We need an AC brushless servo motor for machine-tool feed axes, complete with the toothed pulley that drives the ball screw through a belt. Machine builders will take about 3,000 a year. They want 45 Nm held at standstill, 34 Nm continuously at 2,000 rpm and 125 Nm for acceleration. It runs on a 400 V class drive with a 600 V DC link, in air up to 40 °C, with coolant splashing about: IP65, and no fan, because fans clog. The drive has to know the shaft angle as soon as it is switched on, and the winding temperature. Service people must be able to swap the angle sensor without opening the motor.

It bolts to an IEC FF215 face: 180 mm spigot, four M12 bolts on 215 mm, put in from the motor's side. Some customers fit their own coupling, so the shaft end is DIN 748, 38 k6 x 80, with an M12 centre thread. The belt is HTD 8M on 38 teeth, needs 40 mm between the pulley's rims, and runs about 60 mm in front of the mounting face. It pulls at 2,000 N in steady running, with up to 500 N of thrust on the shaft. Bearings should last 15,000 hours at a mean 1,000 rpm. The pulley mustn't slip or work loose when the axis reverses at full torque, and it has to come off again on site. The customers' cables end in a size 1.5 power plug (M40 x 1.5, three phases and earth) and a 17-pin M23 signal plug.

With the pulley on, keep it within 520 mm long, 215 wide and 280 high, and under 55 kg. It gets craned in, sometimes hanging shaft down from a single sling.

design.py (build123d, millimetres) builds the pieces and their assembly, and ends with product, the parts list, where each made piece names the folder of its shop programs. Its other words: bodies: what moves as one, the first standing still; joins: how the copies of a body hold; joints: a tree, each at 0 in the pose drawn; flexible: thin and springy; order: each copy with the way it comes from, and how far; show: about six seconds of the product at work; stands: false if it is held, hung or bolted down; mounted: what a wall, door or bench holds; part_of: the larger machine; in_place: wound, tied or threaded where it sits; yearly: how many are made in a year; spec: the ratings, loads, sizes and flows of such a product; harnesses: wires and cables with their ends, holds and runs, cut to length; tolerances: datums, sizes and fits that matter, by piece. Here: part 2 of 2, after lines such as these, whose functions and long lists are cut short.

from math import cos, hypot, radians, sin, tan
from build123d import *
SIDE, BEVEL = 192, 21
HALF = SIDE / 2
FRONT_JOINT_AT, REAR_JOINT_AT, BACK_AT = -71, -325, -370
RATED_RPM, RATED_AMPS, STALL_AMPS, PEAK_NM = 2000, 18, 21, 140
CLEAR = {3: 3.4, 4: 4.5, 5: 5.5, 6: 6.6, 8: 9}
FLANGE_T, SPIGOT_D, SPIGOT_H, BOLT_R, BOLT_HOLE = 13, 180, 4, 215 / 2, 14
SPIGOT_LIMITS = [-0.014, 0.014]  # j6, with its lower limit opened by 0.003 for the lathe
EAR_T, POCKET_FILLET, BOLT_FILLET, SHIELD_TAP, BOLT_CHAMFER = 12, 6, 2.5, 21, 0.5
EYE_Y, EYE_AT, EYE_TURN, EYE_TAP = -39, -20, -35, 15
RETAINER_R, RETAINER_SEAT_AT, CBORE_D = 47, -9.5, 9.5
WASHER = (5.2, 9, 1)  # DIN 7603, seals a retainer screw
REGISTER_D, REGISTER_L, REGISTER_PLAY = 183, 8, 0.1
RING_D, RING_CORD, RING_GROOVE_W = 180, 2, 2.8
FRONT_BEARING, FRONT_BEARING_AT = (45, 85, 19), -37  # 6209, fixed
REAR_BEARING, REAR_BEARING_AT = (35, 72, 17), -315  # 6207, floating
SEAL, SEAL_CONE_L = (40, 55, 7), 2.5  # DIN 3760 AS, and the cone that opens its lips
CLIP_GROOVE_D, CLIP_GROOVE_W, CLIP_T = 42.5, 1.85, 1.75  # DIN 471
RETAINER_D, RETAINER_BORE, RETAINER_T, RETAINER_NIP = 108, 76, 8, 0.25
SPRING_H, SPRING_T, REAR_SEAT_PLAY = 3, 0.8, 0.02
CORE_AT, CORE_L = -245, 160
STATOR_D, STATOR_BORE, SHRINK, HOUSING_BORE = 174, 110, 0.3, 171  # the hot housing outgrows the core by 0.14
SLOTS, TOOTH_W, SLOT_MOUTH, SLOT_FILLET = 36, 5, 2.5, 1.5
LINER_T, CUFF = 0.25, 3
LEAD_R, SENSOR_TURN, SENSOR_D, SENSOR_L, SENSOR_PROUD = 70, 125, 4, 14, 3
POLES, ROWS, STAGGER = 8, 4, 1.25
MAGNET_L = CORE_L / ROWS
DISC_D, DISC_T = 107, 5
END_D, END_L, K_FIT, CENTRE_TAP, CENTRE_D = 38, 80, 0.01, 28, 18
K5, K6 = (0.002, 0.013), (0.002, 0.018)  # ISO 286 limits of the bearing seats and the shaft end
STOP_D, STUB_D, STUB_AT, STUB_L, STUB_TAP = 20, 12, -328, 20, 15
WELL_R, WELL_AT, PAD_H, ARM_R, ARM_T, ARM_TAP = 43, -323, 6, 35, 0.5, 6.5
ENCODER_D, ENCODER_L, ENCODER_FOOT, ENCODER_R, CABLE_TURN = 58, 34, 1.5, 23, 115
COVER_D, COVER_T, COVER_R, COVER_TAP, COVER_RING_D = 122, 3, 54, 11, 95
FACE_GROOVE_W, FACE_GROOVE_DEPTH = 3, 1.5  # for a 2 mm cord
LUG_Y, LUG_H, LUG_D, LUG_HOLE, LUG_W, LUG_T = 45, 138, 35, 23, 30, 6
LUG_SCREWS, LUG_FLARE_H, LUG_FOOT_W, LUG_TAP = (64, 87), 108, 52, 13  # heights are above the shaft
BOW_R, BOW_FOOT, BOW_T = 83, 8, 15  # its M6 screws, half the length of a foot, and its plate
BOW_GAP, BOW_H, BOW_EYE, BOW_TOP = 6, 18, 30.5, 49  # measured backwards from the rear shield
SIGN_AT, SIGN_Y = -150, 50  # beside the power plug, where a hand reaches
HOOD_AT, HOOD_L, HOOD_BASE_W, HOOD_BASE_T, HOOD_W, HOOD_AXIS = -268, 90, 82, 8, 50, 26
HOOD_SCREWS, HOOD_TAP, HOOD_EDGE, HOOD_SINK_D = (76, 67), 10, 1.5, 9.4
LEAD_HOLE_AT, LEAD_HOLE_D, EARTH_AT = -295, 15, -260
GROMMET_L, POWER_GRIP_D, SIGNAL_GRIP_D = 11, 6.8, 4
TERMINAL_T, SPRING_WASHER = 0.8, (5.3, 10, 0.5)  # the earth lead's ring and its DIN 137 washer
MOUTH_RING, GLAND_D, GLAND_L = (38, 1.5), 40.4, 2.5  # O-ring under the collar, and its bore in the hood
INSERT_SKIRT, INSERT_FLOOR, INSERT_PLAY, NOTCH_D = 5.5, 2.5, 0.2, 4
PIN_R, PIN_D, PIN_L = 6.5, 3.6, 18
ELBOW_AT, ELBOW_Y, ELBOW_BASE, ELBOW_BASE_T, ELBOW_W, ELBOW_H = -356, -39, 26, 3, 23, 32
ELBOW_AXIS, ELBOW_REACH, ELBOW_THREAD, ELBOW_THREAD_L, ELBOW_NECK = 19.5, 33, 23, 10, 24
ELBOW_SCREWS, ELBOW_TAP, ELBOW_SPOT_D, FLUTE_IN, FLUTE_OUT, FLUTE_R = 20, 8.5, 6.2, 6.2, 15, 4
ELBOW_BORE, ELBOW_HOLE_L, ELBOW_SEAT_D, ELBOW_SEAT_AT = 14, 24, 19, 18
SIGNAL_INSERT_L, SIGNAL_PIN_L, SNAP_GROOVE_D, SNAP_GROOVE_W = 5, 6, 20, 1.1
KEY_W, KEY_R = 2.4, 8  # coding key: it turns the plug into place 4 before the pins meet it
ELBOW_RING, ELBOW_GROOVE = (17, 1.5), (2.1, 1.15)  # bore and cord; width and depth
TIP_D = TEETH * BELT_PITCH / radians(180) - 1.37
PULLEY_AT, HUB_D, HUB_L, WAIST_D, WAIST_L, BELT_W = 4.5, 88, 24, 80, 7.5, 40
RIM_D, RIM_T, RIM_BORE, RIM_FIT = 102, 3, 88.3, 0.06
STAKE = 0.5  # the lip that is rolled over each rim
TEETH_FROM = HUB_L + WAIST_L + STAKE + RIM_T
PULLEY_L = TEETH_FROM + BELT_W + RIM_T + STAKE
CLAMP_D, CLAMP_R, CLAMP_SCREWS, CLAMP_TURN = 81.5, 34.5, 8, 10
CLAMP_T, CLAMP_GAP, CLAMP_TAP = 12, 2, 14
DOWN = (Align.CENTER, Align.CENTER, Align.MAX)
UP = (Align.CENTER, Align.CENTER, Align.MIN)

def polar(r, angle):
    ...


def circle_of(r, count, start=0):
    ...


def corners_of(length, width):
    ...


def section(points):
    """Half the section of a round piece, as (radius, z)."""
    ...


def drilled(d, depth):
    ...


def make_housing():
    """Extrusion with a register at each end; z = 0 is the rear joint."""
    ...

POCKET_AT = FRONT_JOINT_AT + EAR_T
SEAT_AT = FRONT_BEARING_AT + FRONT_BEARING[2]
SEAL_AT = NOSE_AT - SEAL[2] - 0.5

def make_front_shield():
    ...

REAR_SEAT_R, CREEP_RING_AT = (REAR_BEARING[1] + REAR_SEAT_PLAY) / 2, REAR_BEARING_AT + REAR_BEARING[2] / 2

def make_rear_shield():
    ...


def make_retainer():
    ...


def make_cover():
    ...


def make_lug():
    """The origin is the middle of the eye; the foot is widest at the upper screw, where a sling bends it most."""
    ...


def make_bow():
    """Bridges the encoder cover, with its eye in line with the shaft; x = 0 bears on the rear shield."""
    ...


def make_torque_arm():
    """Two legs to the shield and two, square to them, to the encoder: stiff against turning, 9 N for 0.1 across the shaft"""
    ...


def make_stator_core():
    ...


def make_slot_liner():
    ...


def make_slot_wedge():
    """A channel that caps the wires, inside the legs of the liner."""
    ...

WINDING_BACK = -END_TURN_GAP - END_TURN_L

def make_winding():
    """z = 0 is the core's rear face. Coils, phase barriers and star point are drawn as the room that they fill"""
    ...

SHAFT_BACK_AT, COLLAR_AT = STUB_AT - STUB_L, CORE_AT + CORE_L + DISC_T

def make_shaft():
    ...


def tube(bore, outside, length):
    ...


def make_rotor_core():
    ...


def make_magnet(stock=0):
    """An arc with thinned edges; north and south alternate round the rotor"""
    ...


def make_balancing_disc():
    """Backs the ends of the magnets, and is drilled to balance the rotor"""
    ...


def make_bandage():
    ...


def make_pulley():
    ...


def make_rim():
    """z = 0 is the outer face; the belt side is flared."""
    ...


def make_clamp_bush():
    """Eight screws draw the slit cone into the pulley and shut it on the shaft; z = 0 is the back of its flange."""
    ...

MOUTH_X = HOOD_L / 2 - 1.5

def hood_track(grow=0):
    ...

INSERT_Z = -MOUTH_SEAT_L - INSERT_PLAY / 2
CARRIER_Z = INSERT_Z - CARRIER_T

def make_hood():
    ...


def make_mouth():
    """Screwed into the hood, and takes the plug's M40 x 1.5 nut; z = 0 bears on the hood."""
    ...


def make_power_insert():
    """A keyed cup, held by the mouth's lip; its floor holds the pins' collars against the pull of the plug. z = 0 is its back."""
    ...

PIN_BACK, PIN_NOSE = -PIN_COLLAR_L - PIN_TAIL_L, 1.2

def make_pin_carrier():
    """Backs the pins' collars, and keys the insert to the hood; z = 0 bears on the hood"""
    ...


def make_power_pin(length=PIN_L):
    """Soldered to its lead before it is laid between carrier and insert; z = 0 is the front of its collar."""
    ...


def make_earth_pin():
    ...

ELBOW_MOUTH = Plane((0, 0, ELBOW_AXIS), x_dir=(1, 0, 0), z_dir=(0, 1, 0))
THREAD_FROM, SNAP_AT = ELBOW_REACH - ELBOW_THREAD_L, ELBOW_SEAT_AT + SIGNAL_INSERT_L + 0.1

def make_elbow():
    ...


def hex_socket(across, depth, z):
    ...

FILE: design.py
def make_cap_screw(size, length):
    """ISO 4762"""
    head, key = {3: (5.5, 2.5), 4: (7, 3), 5: (8.5, 4), 6: (10, 5), 8: (13, 6)}[size]
    with BuildPart() as screw:
        Cylinder(head / 2, size, align=UP)
        chamfer(screw.edges().group_by(Axis.Z)[-1], size / 12)
        Cylinder(size / 2, length, align=DOWN)
        add(hex_socket(key, size * 0.55, size), mode=Mode.SUBTRACT)
    return screw.part


def make_pan_screw(length):
    """ISO 7045 M3"""
    with BuildPart() as screw:
        revolve(section([(0, -length), (1.5, -length), (1.5, 0), (2.8, 0), (2.8, 2.4, 1.3), (0, 2.4)]))
        with Locations((0, 0, 2.4)), PolarLocations(0, 2, angular_range=180):
            Box(2.8, 0.6, 1.3, align=DOWN, mode=Mode.SUBTRACT)
    return screw.part


def make_hood_screw():
    """ISO 10642 M4 x 16"""
    with BuildPart() as screw:
        revolve(section([(0, -16), (2, -16), (2, -2.48), (4.48, 0), (0, 0)]))
        add(hex_socket(2.5, 1.8, 0), mode=Mode.SUBTRACT)
    return screw.part


def make_clamp_screw():
    """ISO 4017 M6 x 25"""
    with BuildPart() as screw:
        with BuildSketch():
            RegularPolygon(5, 6, major_radius=False)
        extrude(amount=4)
        revolve(section([(0, 0), (6, 0), (6, 3.4), (4.9, 4), (0, 4)]), mode=Mode.INTERSECT)
        Cylinder(3, 25, align=DOWN)
    return screw.part


def make_eye_bolt():
    """DIN 580 M8"""
    with BuildPart() as eye:
        revolve(section([(0, -13), (4, -13), (4, 0), (10, 0), (10, 6, 1), (5, 8), (0, 8)]))
        with Locations((0, 0, 18)):
            Torus(14, 4, rotation=(90, 0, 0))
    return eye.part


def make_warning_sign():
    """ISO 7010 W017, hot surface; its print is left out"""
    with BuildPart() as sign:
        with BuildSketch() as plate:
            RegularPolygon(23, 3)
            fillet(plate.vertices(), 3)
        extrude(amount=0.5)
    return sign.part


def make_bearing_rings(bore, outside, width):
    """Balls, cage and seals are left out"""
    split = bore + 0.32 * (outside - bore)
    return make_plain_ring(bore, split, width), make_plain_ring(split + 0.6, outside, width)


def make_plain_ring(bore, outside, thick):
    with BuildPart() as ring:
        add(tube(bore, outside, thick))
    return ring.part


def make_circlip():
    """DIN 471 45 x 1.75"""
    with BuildPart() as clip:
        with BuildSketch():
            with Locations((0, -0.8)):
                Circle(25.1)
            with Locations((4.5, 24), (-4.5, 24)):
                Circle(3.4)
                Circle(1.25, mode=Mode.SUBTRACT)
            Circle(CLIP_GROOVE_D / 2, mode=Mode.SUBTRACT)
            with Locations((0, 24)):
                Rectangle(3, 10, mode=Mode.SUBTRACT)
        extrude(amount=CLIP_T)
    return clip.part


def make_snap_ring():
    """SB 19 x 1; its gap straddles the key."""
    with BuildPart() as ring:
        revolve(section([(SNAP_GROOVE_D / 2 - 1.75, 0), (SNAP_GROOVE_D / 2, 0), (SNAP_GROOVE_D / 2, 1), (SNAP_GROOVE_D / 2 - 1.75, 1)]), revolution_arc=320)
    return Rot(0, 0, -70) * ring.part


def make_wave_spring():
    """Four waves, 4.4 high when free and 220 N/mm; drawn fitted, 0.2 into the bearing that they load."""
    rise = (SPRING_H + 0.2 - SPRING_T) / 2
    edges = [Edge.make_spline([Vector(*polar(r, a), rise * (1 - cos(radians(4 * a)))) for a in range(0, 360, 9)], periodic=True) for r in (30.5, 35.5)]
    with BuildPart() as spring:
        add(Solid.extrude(Face.make_surface_from_curves(*edges), (0, 0, SPRING_T)))
    return spring.part


def make_shaft_seal():
    """Grease is packed between main lip and dust lip. Its steel case and garter spring are left out"""
    lip, outside, width = SEAL[0] / 2, SEAL[1] / 2, SEAL[2]
    with BuildPart() as seal:
        revolve(section([(outside, 0), (outside, width), (lip, width), (lip, width - 0.4), (lip + 1.3, width - 1.5), (lip + 1.3, 3.5), (lip - 0.2, 2), (lip + 0.8, 0.8), (lip + 2.6, 0.8),
                         (lip + 2.6, width - 1.8), (outside - 1.8, width - 1.8), (outside - 1.8, 0)]))
    return seal.part


def make_o_ring(bore, cord):
    with BuildPart() as ring:
        Torus((bore + cord) / 2, cord / 2)
    return ring.part


def make_grommet(bore, flange):
    """A slit bush that grips its leads; z = 0 is the mouth of its hole."""
    with BuildPart() as grommet:
        Cylinder(LEAD_HOLE_D / 2 + 0.2, GROMMET_L, align=DOWN)
        if flange:
            Cylinder(LEAD_HOLE_D / 2 + flange, flange, align=UP)
        Cylinder(bore / 2, 2 * GROMMET_L, mode=Mode.SUBTRACT)
    return grommet.part


def make_hood_ring():
    path = hood_track().outer_wire()
    with BuildPart() as ring:
        with BuildSketch(Plane(path @ 0, z_dir=path % 0)):
            Circle(RING_CORD / 2)
        sweep(path=path)
    return ring.part


ARM_AT = WELL_AT - PAD_H - ARM_T
SOCKET_AT = ARM_AT - 26
ENCODER_SCREW_AT = SHAFT_BACK_AT - 7


def make_encoder_body():
    """z = 0 is the face of its two feet."""
    with BuildPart() as body:
        with Locations((0, 0, -ENCODER_FOOT)):
            Cylinder(ENCODER_D / 2, ENCODER_L, align=DOWN)
        chamfer(body.edges().group_by(Axis.Z)[0], 1.5)
        with PolarLocations(ENCODER_R, 2, 90):
            Cylinder(4, ENCODER_FOOT, align=DOWN)
            drilled(3, 8)
        drilled(STOP_D + 0.1, ENCODER_L + ENCODER_FOOT)
        with Locations((0, 0, SOCKET_AT - ARM_AT)), PolarLocations(ENCODER_D / 2, 1, CABLE_TURN):
            Box(10, 14.4, 5.4, mode=Mode.SUBTRACT)
    return body.part


def make_encoder_shaft():
    """z = 0 bears on the motor shaft's shoulder."""
    seat = ENCODER_SCREW_AT - STUB_AT
    with BuildPart() as sleeve:
        revolve(section([(STUB_D / 2, 0), (STOP_D / 2, 0), (STOP_D / 2, seat - 8), (5.5, seat - 8), (5.5, seat), (CLEAR[5] / 2, seat),
                         (CLEAR[5] / 2, -STUB_L - 0.5), (STUB_D / 2, -STUB_L - 0.5)]))
    return sleeve.part


def make_sensor():
    with BuildPart() as sensor:
        Cylinder(SENSOR_D / 2, SENSOR_L, align=UP)
    return sensor.part


def make_signal_insert():
    with BuildPart() as insert:
        with BuildSketch():
            Circle(ELBOW_SEAT_D / 2 - 0.05)
            with Locations((0, 0.1 - KEY_R)):
                Rectangle(KEY_W + 0.1, 4, align=(Align.CENTER, Align.MAX), mode=Mode.SUBTRACT)  # keyway
        extrude(amount=SIGNAL_INSERT_L)
        with Locations(*circle_of(6.5, 11, 90), *circle_of(3.3, 5, 90), (0, 0)):
            Cylinder(0.5, SIGNAL_INSERT_L + SIGNAL_PIN_L, align=UP)
    return insert.part


# ---------------------------------------------------------------- assembly

def on_axis(station, turn=0):
    return Plane((station, 0, HALF), x_dir=(0, 1, 0), z_dir=(1, 0, 0)).location * Rot(0, 0, turn)


def round_axis(station, places, back=False):
    return [on_axis(station) * Pos(*p) * Rot(180 * back, 0, 0) for p in places]


def point(station, across=0, up=0):
    return [station, across, HALF + up]


PINS_UP = HALF + HOOD_AXIS
MOUTH = Pos(0, 0, PINS_UP) * on_axis(HOOD_AT + MOUTH_X)
ELBOW = Pos(ELBOW_AT, ELBOW_Y, SIDE)
SENSOR_AT = CORE_AT + WINDING_BACK - SENSOR_PROUD
COVER_AT = BACK_AT - COVER_T
PULLEY_FACE_AT = PULLEY_AT + PULLEY_L

if __name__ == "__main__":
    front_inner, front_outer = make_bearing_rings(*FRONT_BEARING)
    rear_inner, rear_outer = make_bearing_rings(*REAR_BEARING)
    liner, wedge, magnet, rim, pin, o_ring = make_slot_liner(), make_slot_wedge(), make_magnet(), make_rim(), make_power_pin(), make_o_ring(RING_D, RING_CORD)
    shield_screw, retainer_screw, cover_screw, lug_screw = make_cap_screw(8, 30), make_cap_screw(5, 35), make_cap_screw(4, 12), make_cap_screw(6, 16)
    bow_screw = make_cap_screw(6, 30)
    arm_screw, elbow_screw, hood_screw, clamp_screw = make_pan_screw(6), make_pan_screw(10), make_hood_screw(), make_clamp_screw()
    washer, disc = make_plain_ring(*WASHER), make_balancing_disc()
    assembly = Compound(children=[
        on_axis(REAR_JOINT_AT) * make_housing(),  # Housing-1
        on_axis(0) * make_front_shield(),  # Front shield-1
        on_axis(REAR_JOINT_AT) * make_rear_shield(),  # Rear shield-1
        *[on_axis(at) * o_ring for at in (FRONT_JOINT_AT + REGISTER_L / 2, REAR_JOINT_AT - REGISTER_L / 2)],  # O-ring
        *[place * shield_screw for place in round_axis(POCKET_AT, circle_of(BOLT_R, 4, 45))],  # Shield screw
        *[place * shield_screw for place in round_axis(REAR_JOINT_AT - EAR_T, circle_of(BOLT_R, 4, 45), back=True)],  # Shield screw
        on_axis(CORE_AT) * make_stator_core(),  # Stator core-1
        *[on_axis(CORE_AT - CUFF, 360 * k / SLOTS) * liner for k in range(SLOTS)],  # Slot liner
        *[on_axis(CORE_AT - CUFF, 360 * k / SLOTS) * wedge for k in range(SLOTS)],  # Slot wedge
        on_axis(CORE_AT) * make_winding(),  # Winding-1
        on_axis(SENSOR_AT) * Pos(*polar(LEAD_R, SENSOR_TURN)) * make_sensor(),  # Temperature sensor-1
        on_axis(0) * make_shaft(),  # Shaft-1
        on_axis(CORE_AT) * make_rotor_core(),  # Rotor core-1
        *[on_axis(CORE_AT + row * MAGNET_L, 360 * k / POLES + (row - (ROWS - 1) / 2) * STAGGER) * magnet for row in range(ROWS) for k in range(POLES)],  # Magnet
        on_axis(CORE_AT) * make_bandage(),  # Bandage-1
        *[on_axis(at) * disc for at in (CORE_AT + CORE_L, CORE_AT - DISC_T)],  # Balancing disc
        on_axis(FRONT_BEARING_AT) * front_inner,  # Front bearing inner ring-1
        on_axis(FRONT_BEARING_AT) * front_outer,  # Front bearing outer ring-1
        on_axis(REAR_BEARING_AT) * rear_inner,  # Rear bearing inner ring-1
        on_axis(REAR_BEARING_AT) * rear_outer,  # Rear bearing outer ring-1
        on_axis(SEAT_AT) * make_circlip(),  # Circlip-1
        on_axis(FRONT_BEARING_AT - RETAINER_T) * make_retainer(),  # Bearing retainer-1
        *[place * washer for place in round_axis(RETAINER_SEAT_AT, circle_of(RETAINER_R, 4, 45))],  # Sealing washer
        *[place * retainer_screw for place in round_axis(RETAINER_SEAT_AT + WASHER[2], circle_of(RETAINER_R, 4, 45))],  # Retainer screw
        on_axis(REAR_BEARING_AT - SPRING_H) * make_wave_spring(),  # Wave spring-1
        on_axis(CREEP_RING_AT) * make_o_ring(REAR_BEARING[1], RING_CORD),  # Bearing O-ring-1
        on_axis(SEAL_AT) * make_shaft_seal(),  # Shaft seal-1
        on_axis(ARM_AT) * make_encoder_body(),  # Encoder body-1
        on_axis(STUB_AT) * make_encoder_shaft(),  # Encoder shaft-1
        on_axis(ENCODER_SCREW_AT) * Rot(180, 0, 0) * make_cap_screw(5, 20),  # Encoder screw-1
        on_axis(ARM_AT) * make_torque_arm(),  # Torque arm-1
        *[place * arm_screw for place in round_axis(ARM_AT + ARM_T, circle_of(ENCODER_R, 2, 90)) + round_axis(ARM_AT, circle_of(ARM_R, 2), back=True)],  # Arm screw
        on_axis(BACK_AT + FACE_GROOVE_DEPTH / 2) * make_o_ring(COVER_RING_D, RING_CORD),  # Cover O-ring-1
        on_axis(COVER_AT) * make_cover(),  # Encoder cover-1
        *[place * cover_screw for place in round_axis(COVER_AT, circle_of(COVER_R, 4, 45), back=True)],  # Cover screw
        on_axis(BACK_AT - LUG_T) * Pos(LUG_Y, LUG_H) * make_lug(),  # Lifting lug-1
        *[place * lug_screw for place in round_axis(BACK_AT - LUG_T, [(LUG_Y, h) for h in LUG_SCREWS], back=True)],  # Lug screw
        Plane((BACK_AT, -BOW_T / 2, HALF), x_dir=(-1, 0, 0), z_dir=(0, 1, 0)).location * make_bow(),  # Lifting bow-1
        *[place * bow_screw for place in round_axis(BACK_AT - BOW_H, [(0, BOW_R), (0, -BOW_R)], back=True)],  # Bow screw
        Pos(SIGN_AT, SIGN_Y, SIDE) * make_warning_sign(),  # Warning sign-1
        Pos(EYE_AT, EYE_Y, SIDE) * Rot(0, 0, EYE_TURN) * make_eye_bolt(),  # Eye bolt-1
        Pos(HOOD_AT, 0, SIDE + FACE_GROOVE_DEPTH / 2) * make_hood_ring(),  # Hood O-ring-1
        Pos(HOOD_AT, 0, SIDE) * make_hood(),  # Power hood-1
        *[Pos(HOOD_AT + x, y, SIDE + HOOD_BASE_T - 0.2) * hood_screw for x, y in corners_of(*HOOD_SCREWS)],  # Hood screw
        MOUTH * make_mouth(),  # Power mouth-1
        MOUTH * Pos(0, 0, -GLAND_L / 2) * make_o_ring(*MOUTH_RING),  # Mouth O-ring-1
        MOUTH * Pos(0, 0, CARRIER_Z) * make_pin_carrier(),  # Pin carrier-1
        MOUTH * Pos(0, 0, INSERT_Z) * make_power_insert(),  # Power insert-1
        *[MOUTH * Pos(*p, INSERT_Z + INSERT_SKIRT) * pin for p in circle_of(PIN_R, 4)[:3]],  # Power pin
        MOUTH * Pos(0, -PIN_R, INSERT_Z + INSERT_SKIRT) * make_earth_pin(),  # Earth pin-1
        Pos(LEAD_HOLE_AT, 0, SIDE) * make_grommet(POWER_GRIP_D, 2),  # Power grommet-1
        Pos(EARTH_AT, 0, SIDE + TERMINAL_T) * make_plain_ring(*SPRING_WASHER),  # Earth washer-1
        Pos(EARTH_AT, 0, SIDE + TERMINAL_T + SPRING_WASHER[2]) * make_cap_screw(5, 10),  # Earth screw-1
        ELBOW * Pos(0, 0, ELBOW_GROOVE[1] / 2) * make_o_ring(*ELBOW_RING),  # Elbow O-ring-1
        ELBOW * make_grommet(SIGNAL_GRIP_D, 0),  # Signal grommet-1
        ELBOW * make_elbow(),  # Signal elbow-1
        ELBOW * ELBOW_MOUTH.location * Pos(0, 0, ELBOW_SEAT_AT) * make_signal_insert(),  # Signal insert-1
        ELBOW * ELBOW_MOUTH.location * Pos(0, 0, SNAP_AT) * make_snap_ring(),  # Insert ring-1
        *[ELBOW * Pos(*p, ELBOW_BASE_T) * elbow_screw for p in corners_of(ELBOW_SCREWS, ELBOW_SCREWS)],  # Elbow screw
        on_axis(PULLEY_AT, CLAMP_TURN) * make_pulley(),  # Pulley-1
        on_axis(PULLEY_AT + TEETH_FROM - RIM_T) * rim,  # Pulley rim-1
        on_axis(PULLEY_FACE_AT - STAKE) * Rot(180, 0, 0) * rim,  # Pulley rim-2
        on_axis(PULLEY_FACE_AT - CLAMP_T, CLAMP_TURN) * make_clamp_bush(),  # Clamp bush-1
        *[place * clamp_screw for place in round_axis(PULLEY_FACE_AT, circle_of(CLAMP_R, CLAMP_SCREWS, CLAMP_TURN))],  # Clamp screw
    ])


def copies(name, last, first=1):
    return [f"{name}-{k}" for k in range(first, last + 1)]


def made(folder, material, finish, **more):
    return {"folder": folder, "material": material, "finish": finish, **more}


def put(names, way, travel):
    return {"put": [names] if isinstance(names, str) else names, "from": way, "travel": travel}


def shaft_fit(d, station, limits):
    return {"at": [(d + K_FIT) / 2, 0, station], "size": [round(limit - K_FIT, 3) for limit in limits]}


PAINT = "#4d4f54 paint"  # flange face, dish, joints, threads and the earth spot stay bare
FRONT, BACK, ACROSS, ABOVE = [1, 0, 0], [-1, 0, 0], [0, 1, 0], [0, 0, 1]
ENCODER = "absolute multiturn encoder 58 mm, 12 mm hollow shaft, 2048 periods, 5 V 1 W, rated for 120 C"
BEARING = "deep-groove ball bearing {}-2Z/C3, greased for life with polyurea grease for 150 C"
MAGNETS, LINERS, WEDGES, DISCS = copies("Magnet", POLES * ROWS), copies("Slot liner", SLOTS), copies("Slot wedge", SLOTS), copies("Balancing disc", 2)

PHASES = {"U": "black", "V": "brown", "W": "grey"}
# net: pin of the encoder, pin of the M23 socket, colour
SIGNALS = {"+5V": (1, 10, "red"), "0V": (2, 7, "black"), "+5V sense": (3, 16, "pink"), "0V sense": (4, 15, "grey"), "A+": (5, 1, "green"), "A-": (6, 2, "yellow"),
           "B+": (7, 11, "blue"), "B-": (8, 12, "orange"), "DATA+": (9, 3, "white"), "DATA-": (10, 13, "brown"), "CLK+": (11, 5, "violet"), "CLK-": (12, 14, "white")}
CUP_AT = HOOD_AT + MOUTH_X + INSERT_Z + INSERT_SKIRT + PIN_BACK
CUPS = dict(zip([*PHASES, "PE"], circle_of(PIN_R, 4)))
PINS = [*copies("Power pin", 3), "Earth pin-1"]
SENSOR_PLUG = point(REAR_JOINT_AT, *polar(58, 120))

# The leads come with the stator and are threaded as each cover goes on; each harness is listed at its last step
POWER_HARNESS = {
    "name": "Power", "after": "Hood screw-1",
    "ends": {"coil": {"on": "Winding-1", "by": "lead", "at": point(CORE_AT + WINDING_BACK, 0, LEAD_R), "out": BACK, "row": ACROSS, "pitch": 4},
             "frame": {"on": "Earth screw-1", "by": "ring M5", "at": point(EARTH_AT, 0, HALF), "out": [-0.8, 0.6, 0], "row": ABOVE, "after": "Earth screw-1"},
             **{net: {"on": pin, "by": "solder", "at": point(CUP_AT, y, PINS_UP + z), "out": BACK} for pin, (net, (y, z)) in zip(PINS, CUPS.items())}},
    "holds": {"grommet": {"by": "Power grommet-1", "at": point(LEAD_HOLE_AT, 0, HALF - GROMMET_L / 2), "along": ABOVE},
              "fork": {"at": point(CUP_AT - 30, 0, PINS_UP + 4), "along": FRONT}},
    "runs": [{"via": ["coil", 33, "grommet", 60, "fork"], "cover": "white sleeve"}, ["frame", 70, "fork"], *[["fork", 32, net] for net in CUPS]],
    "wires": [*[[net, f"coil.{k + 1}", f"{net}.1", f"4 mm2 PTFE {colour}", STALL_AMPS] for k, (net, colour) in enumerate(PHASES.items())],
              ["PE", "frame.1", "PE.1", "4 mm2 PTFE green-yellow"]]}

# The sensor's plug parts the rear shield from the stator; its leads are too short to sag onto the shaft.
SENSOR_HARNESS = {
    "name": "Sensor", "after": "@rear shield",
    "ends": {"sensor": {"on": "Temperature sensor-1", "by": "lead", "at": point(SENSOR_AT, *polar(LEAD_R, SENSOR_TURN)), "out": BACK, "row": ACROSS, "pitch": 1.5},
             "plug": {"by": "Micro-Fit 2", "at": SENSOR_PLUG, "out": FRONT, "row": ACROSS, "mates": "Signal.sensor"}},
    "runs": [{"via": ["sensor", 60, point(-300, *polar(LEAD_R, 138)), "plug"], "cover": "white sleeve"}],
    "wires": [["KTY+", "sensor.1", "plug.1", "AWG28 PTFE red", 0.002], ["KTY-", "sensor.2", "plug.2", "AWG28 PTFE blue", 0.002]]}

SIGNAL_HARNESS = {
    "name": "Signal", "after": "Elbow screw-1",
    "ends": {"encoder": {"on": "Encoder body-1", "by": "DF11 2x6", "at": point(SOCKET_AT, *polar(ENCODER_D / 2, CABLE_TURN)),
                         "out": [0, *polar(1, CABLE_TURN)], "row": [0, *polar(1, CABLE_TURN + 90)]},
             "sensor": {"by": "Micro-Fit 2", "at": SENSOR_PLUG, "out": BACK, "row": ACROSS, "mates": "Sensor.plug"},
             # the solder cups lie in two rings, not in a row
             "socket": {"on": "Signal insert-1", "by": "solder", "at": point(ELBOW_AT, ELBOW_Y + ELBOW_SEAT_AT, HALF + ELBOW_AXIS), "out": [0, -1, 0], "row": ABOVE, "pitch": 0.8}},
    "holds": {"fork": {"at": point(ELBOW_AT, ELBOW_Y, HALF - 26), "along": ABOVE},
              "grommet": {"by": "Signal grommet-1", "at": point(ELBOW_AT, ELBOW_Y, HALF - GROMMET_L / 2), "along": ABOVE}},
    "runs": [["encoder", 65, "fork"], {"via": ["sensor", 40, "fork"], "cover": "white sleeve"},
             {"via": ["fork", 22, "grommet", 46, "socket"], "cover": "white sleeve"}],
    "wires": [*[[net, f"encoder.{a}", f"socket.{b}", f"AWG28 PTFE {colour}", 0.2 if net in ("+5V", "0V") else 0.02] for net, (a, b, colour) in SIGNALS.items()],
              ["KTY+", "sensor.1", "socket.8", "AWG28 PTFE red", 0.002], ["KTY-", "sensor.2", "socket.9", "AWG28 PTFE blue", 0.002]]}

product = {
    "name": "AC brushless servo motor with timing pulley",
    "yearly": 3000,
    "pieces": {
        "Housing": made("housing", "aluminium 6063-T6", PAINT),
        "Front shield": made("front_shield", "aluminium A356", PAINT),
        "Rear shield": made("rear_shield", "aluminium A356", PAINT),
        "Stator core": made("stator_core", "electrical steel M400-50A", "steel"),
        "Slot liner": made("slot_liner", "aramid paper", "#e6dcc0 plastic"),
        "Slot wedge": made("slot_wedge", "aramid paper", "#b9b078 plastic"),
        "Winding": made("winding", "copper winding", "copper"),
        "Shaft": made("shaft", "steel C45", "steel"),
        "Rotor core": made("rotor_core", "electrical steel M400-50A", "steel"),
        "Magnet": made("magnet", "magnet NdFeB", "nickel"),  # grade N38UH, for 180 C; placed by a gluing jig; magnetising has no step
        "Balancing disc": made("balancing_disc", "stainless steel 304", "stainless steel"),
        "Bandage": made("bandage", "insulation winding", "#c9c08a plastic"),
        "Bearing retainer": made("retainer", "mild steel S235", "zinc steel"),
        "Torque arm": made("torque_arm", "stainless spring steel 301", "stainless steel", flexible=True),
        "Encoder cover": made("cover", "aluminium 5052-H32", PAINT),
        "Lifting lug": made("lug", "structural steel S355", PAINT),
        "Lifting bow": made("bow", "structural steel S355", PAINT),
        "Power hood": made("hood", "aluminium A380", PAINT),
        "Power mouth": made("mouth", "brass C360", "nickel"),
        "Power insert": made("power_insert", "PBT-GF30 V0", "#1f78b4 plastic"),
        "Pin carrier": made("pin_carrier", "PBT-GF30 V0", "#1f78b4 plastic"),
        "Power pin": made("power_pin", "brass C360", "gold"),
        "Earth pin": made("earth_pin", "brass C360", "gold"),
        "Signal elbow": made("elbow", "zinc", PAINT),
        "Pulley": made("pulley", "steel C45", "#6e635e steel", set=True),
        "Pulley rim": made("rim", "steel DC01", "#6e635e steel"),
        "Clamp bush": made("clamp_bush", "alloy steel 42CrMo4", "blackened steel"),
        "Front bearing inner ring": {"bought": BEARING.format(6209), "material": "bearing steel 100Cr6", "finish": "steel"},
        "Front bearing outer ring": {"bought": BEARING.format(6209), "material": "bearing steel 100Cr6", "finish": "steel"},
        "Rear bearing inner ring": {"bought": BEARING.format(6207), "material": "bearing steel 100Cr6", "finish": "steel"},
        "Rear bearing outer ring": {"bought": BEARING.format(6207), "material": "bearing steel 100Cr6", "finish": "steel"},
        "Circlip": {"bought": "circlip DIN 471 45 x 1.75", "material": "spring steel", "finish": "blackened steel", "flexible": True},
        "Wave spring": {"bought": "bearing preload wave washer 61 x 71 x 0.8, 4.4 free, 300 N at 3", "material": "spring steel", "finish": "blackened steel", "flexible": True},
        "Shaft seal": {"bought": "radial shaft seal DIN 3760 AS 40 x 55 x 7 FKM, with dust lip, greased", "material": "rubber FKM", "finish": "black rubber"},
        "O-ring": {"bought": "ORING 180x2", "material": "rubber FKM"},
        "Elbow O-ring": {"bought": "ORING 17x1.5", "material": "rubber FKM"},
        "Cover O-ring": {"bought": "ORING 95x2", "material": "rubber FKM"},
        "Bearing O-ring": {"bought": "ORING 72x2", "material": "rubber FKM"},
        "Mouth O-ring": {"bought": "ORING 38x1.5", "material": "rubber FKM"},
        "Power grommet": {"bought": "slit cable bush with flange, for a 15 hole and 7 cable", "material": "silicone", "finish": "black rubber"},
        "Signal grommet": {"bought": "slit cable bush, for a 15 hole and 4 cable", "material": "silicone", "finish": "black rubber"},
        "Hood O-ring": {"bought": "O-ring 78 x 2 FKM, laid in a rectangular groove", "material": "rubber FKM", "finish": "black rubber"},
        "Sealing washer": {"bought": "sealing washer DIN 7603 A 5 x 9 x 1", "material": "copper", "finish": "copper"},
        "Insert ring": {"bought": "snap ring for bores SB 19 x 1", "material": "spring steel", "finish": "steel", "flexible": True},
        "Earth washer": {"bought": "DIN137 M5", "finish": "zinc steel"},
        "Encoder body": {"bought": ENCODER, "material": "aluminium", "finish": "aluminium", "grams": 220,
                         "threads": [{"male": False, "d": 3, "pitch": 0.5, "from": [*p, 0], "to": [*p, -8]} for p in circle_of(ENCODER_R, 2, 90)]},
        "Encoder shaft": {"bought": ENCODER, "material": "stainless steel", "finish": "stainless steel", "grams": 50},
        "Temperature sensor": {"bought": "silicon temperature sensor KTY84-130 potted in epoxy, with leads", "material": "cast epoxy", "finish": "white plastic", "grams": 1},
        "Signal insert": {"bought": "M23 17-pin socket insert with keyway and gilt solder pins", "material": "PBT", "finish": "black plastic", "grams": 5},
        "Eye bolt": {"bought": "eye bolt DIN 580 M8", "material": "steel", "finish": PAINT, "grams": 60,
                     "threads": [{"male": True, "d": 8, "pitch": 1.25, "from": [0, 0, 0], "to": [0, 0, -13]}]},
        "Shield screw": {"bought": "ISO4762 M8x30", "finish": PAINT},
        "Retainer screw": {"bought": "ISO4762 M5x35"},
        "Encoder screw": {"bought": "ISO4762 M5x20"},
        "Arm screw": {"bought": "ISO7045 M3x6"},
        "Cover screw": {"bought": "ISO4762 M4x12", "finish": PAINT},
        "Lug screw": {"bought": "ISO4762 M6x16", "finish": PAINT},
        "Bow screw": {"bought": "ISO4762 M6x30", "finish": PAINT},
        "Warning sign": {"bought": "hot-surface warning sign ISO 7010 W017, 40 mm, printed on 0.5 mm aluminium, self-adhesive, for 150 C", "material": "aluminium", "finish": "#f2b705 paint"},
        "Hood screw": {"bought": "ISO10642 M4x16", "finish": PAINT},
        "Earth screw": {"bought": "ISO4762 M5x10", "finish": "zinc steel"},
        "Elbow screw": {"bought": "ISO7045 M3x10", "finish": PAINT},
        "Clamp screw": {"bought": "ISO4017 M6x25", "finish": "blackened steel"},
    },
    "bodies": {
        "frame": ["Housing-1"],
        "rotor": ["Shaft-1", "Rotor core-1", *MAGNETS, "Bandage-1", *DISCS, "Front bearing inner ring-1", "Rear bearing inner ring-1", "Circlip-1", "Encoder shaft-1",
                  "Encoder screw-1", "Pulley-1", *copies("Pulley rim", 2), "Clamp bush-1", *copies("Clamp screw", CLAMP_SCREWS)],
    },
    "joins": [
        ["Stator core-1", "Housing-1", "press"],  # shrunk on, with the housing at 180 C
        *[[piece, "Stator core-1", "glue"] for piece in LINERS],  # impregnating resin
        *[["Winding-1", piece, "glue"] for piece in [*LINERS, *WEDGES, "Temperature sensor-1"]],
        ["Rotor core-1", "Shaft-1", "press"],  # shrunk on, with the core at 200 C
        *[[piece, "Shaft-1", "press"] for piece in DISCS],
        *[[piece, other, "glue"] for piece in MAGNETS for other in ("Rotor core-1", "Bandage-1")],
        ["Front bearing inner ring-1", "Shaft-1", "press"],
        ["Rear bearing inner ring-1", "Shaft-1", "press"],
        ["Shaft seal-1", "Front shield-1", "press"],
        ["Power grommet-1", "Housing-1", "press"],
        ["Warning sign-1", "Housing-1", "glue"],
        ["Signal grommet-1", "Rear shield-1", "press"],
        *[["Pulley-1", piece, how] for piece in copies("Pulley rim", 2) for how in ("press", "stake")],
        ["Clamp bush-1", "Pulley-1", "press"],  # a self-locking taper, drawn in by the eight screws at 10 Nm
        ["Clamp bush-1", "Shaft-1", "clamp"],  # shut by that taper, not by a screw across its slits
    ],
    "joints": [{"name": "shaft", "type": "hinge", "on": "frame", "moves": "rotor", "at": point(0), "axis": FRONT}],
    "order": [
        {"group": "stator", "steps": [
            {"put": ["Stator core-1"]},
            put(LINERS, FRONT, 170),
            {"put": ["Winding-1"], "in_place": "wound"},  # wound on formers and drawn in through the slot mouths
            put(WEDGES, FRONT, 200),
            put("Temperature sensor-1", BACK, 20)]},
        {"group": "rotor", "steps": [
            {"put": ["Shaft-1"]},
            put("Balancing disc-1", BACK, 275),
            put("Rotor core-1", BACK, 270),
            *[put(MAGNETS[row * POLES:(row + 1) * POLES], BACK, 170) for row in reversed(range(ROWS))],
            put("Balancing disc-2", BACK, 110),
            {"put": ["Bandage-1"], "in_place": "wound"},
            put("Bearing retainer-1", FRONT, 130),
            put(["Front bearing inner ring-1", "Front bearing outer ring-1"], FRONT, 120),
            put("Circlip-1", FRONT, 100),
            put(["Rear bearing inner ring-1", "Rear bearing outer ring-1"], BACK, 55),
            put("Front shield-1", FRONT, 155),
            put(copies("Sealing washer", 4), FRONT, 15),
            put(copies("Retainer screw", 4), FRONT, 50),
            put("Shaft seal-1", FRONT, 95)]},
        {"group": "encoder", "steps": [
            {"put": ["Encoder body-1", "Encoder shaft-1"]},
            put("Torque arm-1", FRONT, 10),
            put(copies("Arm screw", 2), FRONT, 10)]},
        {"group": "rear shield", "steps": [
            {"put": ["Rear shield-1"]},
            put("Bearing O-ring-1", FRONT, 15)]},
        {"group": "mouth", "steps": [
            {"put": ["Power mouth-1"]},
            put("Mouth O-ring-1", BACK, 12)]},
        {"group": "pulley", "steps": [
            {"put": ["Pulley-1"]},
            put("Pulley rim-1", BACK, 40),
            put("Pulley rim-2", FRONT, 10)]},
        {"put": ["Housing-1"]},
        put("@stator", FRONT, 220),
        put("O-ring-1", FRONT, 20),
        put("O-ring-2", BACK, 20),
        put("@rotor", FRONT, 300),
        put(copies("Shield screw", 4), FRONT, 95),
        put("Wave spring-1", BACK, 40),
        put("@rear shield", BACK, 60),
        put(copies("Shield screw", 8, 5), BACK, 70),
        put("@encoder", BACK, 50),
        put("Encoder screw-1", BACK, 40),
        put(copies("Arm screw", 4, 3), BACK, 50),
        put("Power grommet-1", ABOVE, 15),
        put("Earth washer-1", ABOVE, 5),
        put("Earth screw-1", ABOVE, 15),
        put("Hood O-ring-1", ABOVE, 10),
        put("Power hood-1", ABOVE, 20),
        put(copies("Hood screw", 4), ABOVE, 20),
        put("Pin carrier-1", FRONT, 20),
        put(PINS, FRONT, 20),
        put("Power insert-1", FRONT, 30),
        put("@mouth", FRONT, 30),
        put("Signal grommet-1", ABOVE, 15),
        put("Elbow O-ring-1", ABOVE, 10),
        put("Signal elbow-1", ABOVE, 10),
        put(copies("Elbow screw", 4), ABOVE, 45),
        put("Signal insert-1", ACROSS, 20),
        put("Insert ring-1", ACROSS, 12),
        put("Cover O-ring-1", BACK, 10),
        put("Encoder cover-1", BACK, 10),
        put(copies("Cover screw", 4), BACK, 15),
        put("Lifting lug-1", BACK, 10),
        put(copies("Lug screw", 2), BACK, 20),
        put("Lifting bow-1", BACK, 10),
        put(copies("Bow screw", 2), BACK, 35),
        put("Warning sign-1", ABOVE, 10),
        put("Eye bolt-1", ABOVE, 15),
        put("@pulley", FRONT, 80),
        put("Clamp bush-1", FRONT, 50),
        put(copies("Clamp screw", CLAMP_SCREWS), FRONT, 30),
    ],
    "tolerances": {
        "Shaft": {"features": [shaft_fit(END_D, END_L / 2, K6), shaft_fit(FRONT_BEARING[0], FRONT_BEARING_AT + FRONT_BEARING[2] / 2, K5),
                               shaft_fit(REAR_BEARING[0], CREEP_RING_AT, K5)]},
        "Front shield": {"features": [{"at": [SPIGOT_D / 2, 0, SPIGOT_H / 2], "size": SPIGOT_LIMITS, "position": 0.05}]},
        "Housing": {"features": [{"at": [STATOR_D / 2, 0, CORE_AT + CORE_L / 2 - REAR_JOINT_AT], "size": "JS7"}]},  # still grips the core when the drive trips on heat
    },
    "harnesses": [POWER_HARNESS, SENSOR_HARNESS, SIGNAL_HARNESS],
    "show": [{"move": {"shaft": 90}, "seconds": 1}, {"move": {"shaft": -90}, "seconds": 1.5}, {"move": {"shaft": 720}, "seconds": 3.5, "steady": True}],
    "stands": False,
    "mounted": ["Front shield-1"],
    "part_of": "machine tool feed axis",
    "spec": {
        "size": [506, SIDE, 251.5], "grams": 47900, "volts": 400, "watts": 8000, "ip": 65,  # watts at the shaft; IP65 with both plugs screwed on
        # Only the flange is that of an IEC 100 B5 motor; the shaft end is 38 x 80, not that motor's 28 x 60
        "mates": [["Front shield-1", "IEC 100 B5 motor", point(0), FRONT], ["Front shield-1", "PCD 215"], ["Power mouth-1", "M40x1.5"], ["Signal elbow-1", "M23x1"], ["Shaft-1", "M12"],
                  ["Shaft-1", "shaft seat 6209"], ["Shaft-1", "shaft seat 6207"], ["Front shield-1", "housing seat 6209"], ["Rear shield-1", "housing seat 6207"]],
        "loads": [{"joint": "shaft", "newton_metres": PEAK_NM},
                  {"on": "Pulley-1", "newtons": 2000, "way": [0, 0, -1], "at": point(PULLEY_AT + TEETH_FROM + BELT_W / 2, 0, TIP_D / 2)},
                  {"on": "Eye bolt-1", "newtons": 470, "way": ABOVE}, {"on": "Lifting lug-1", "newtons": 470, "way": [-0.8, 0, 0.6]},
                  {"on": "Lifting bow-1", "newtons": 470, "way": BACK}],
    },
}
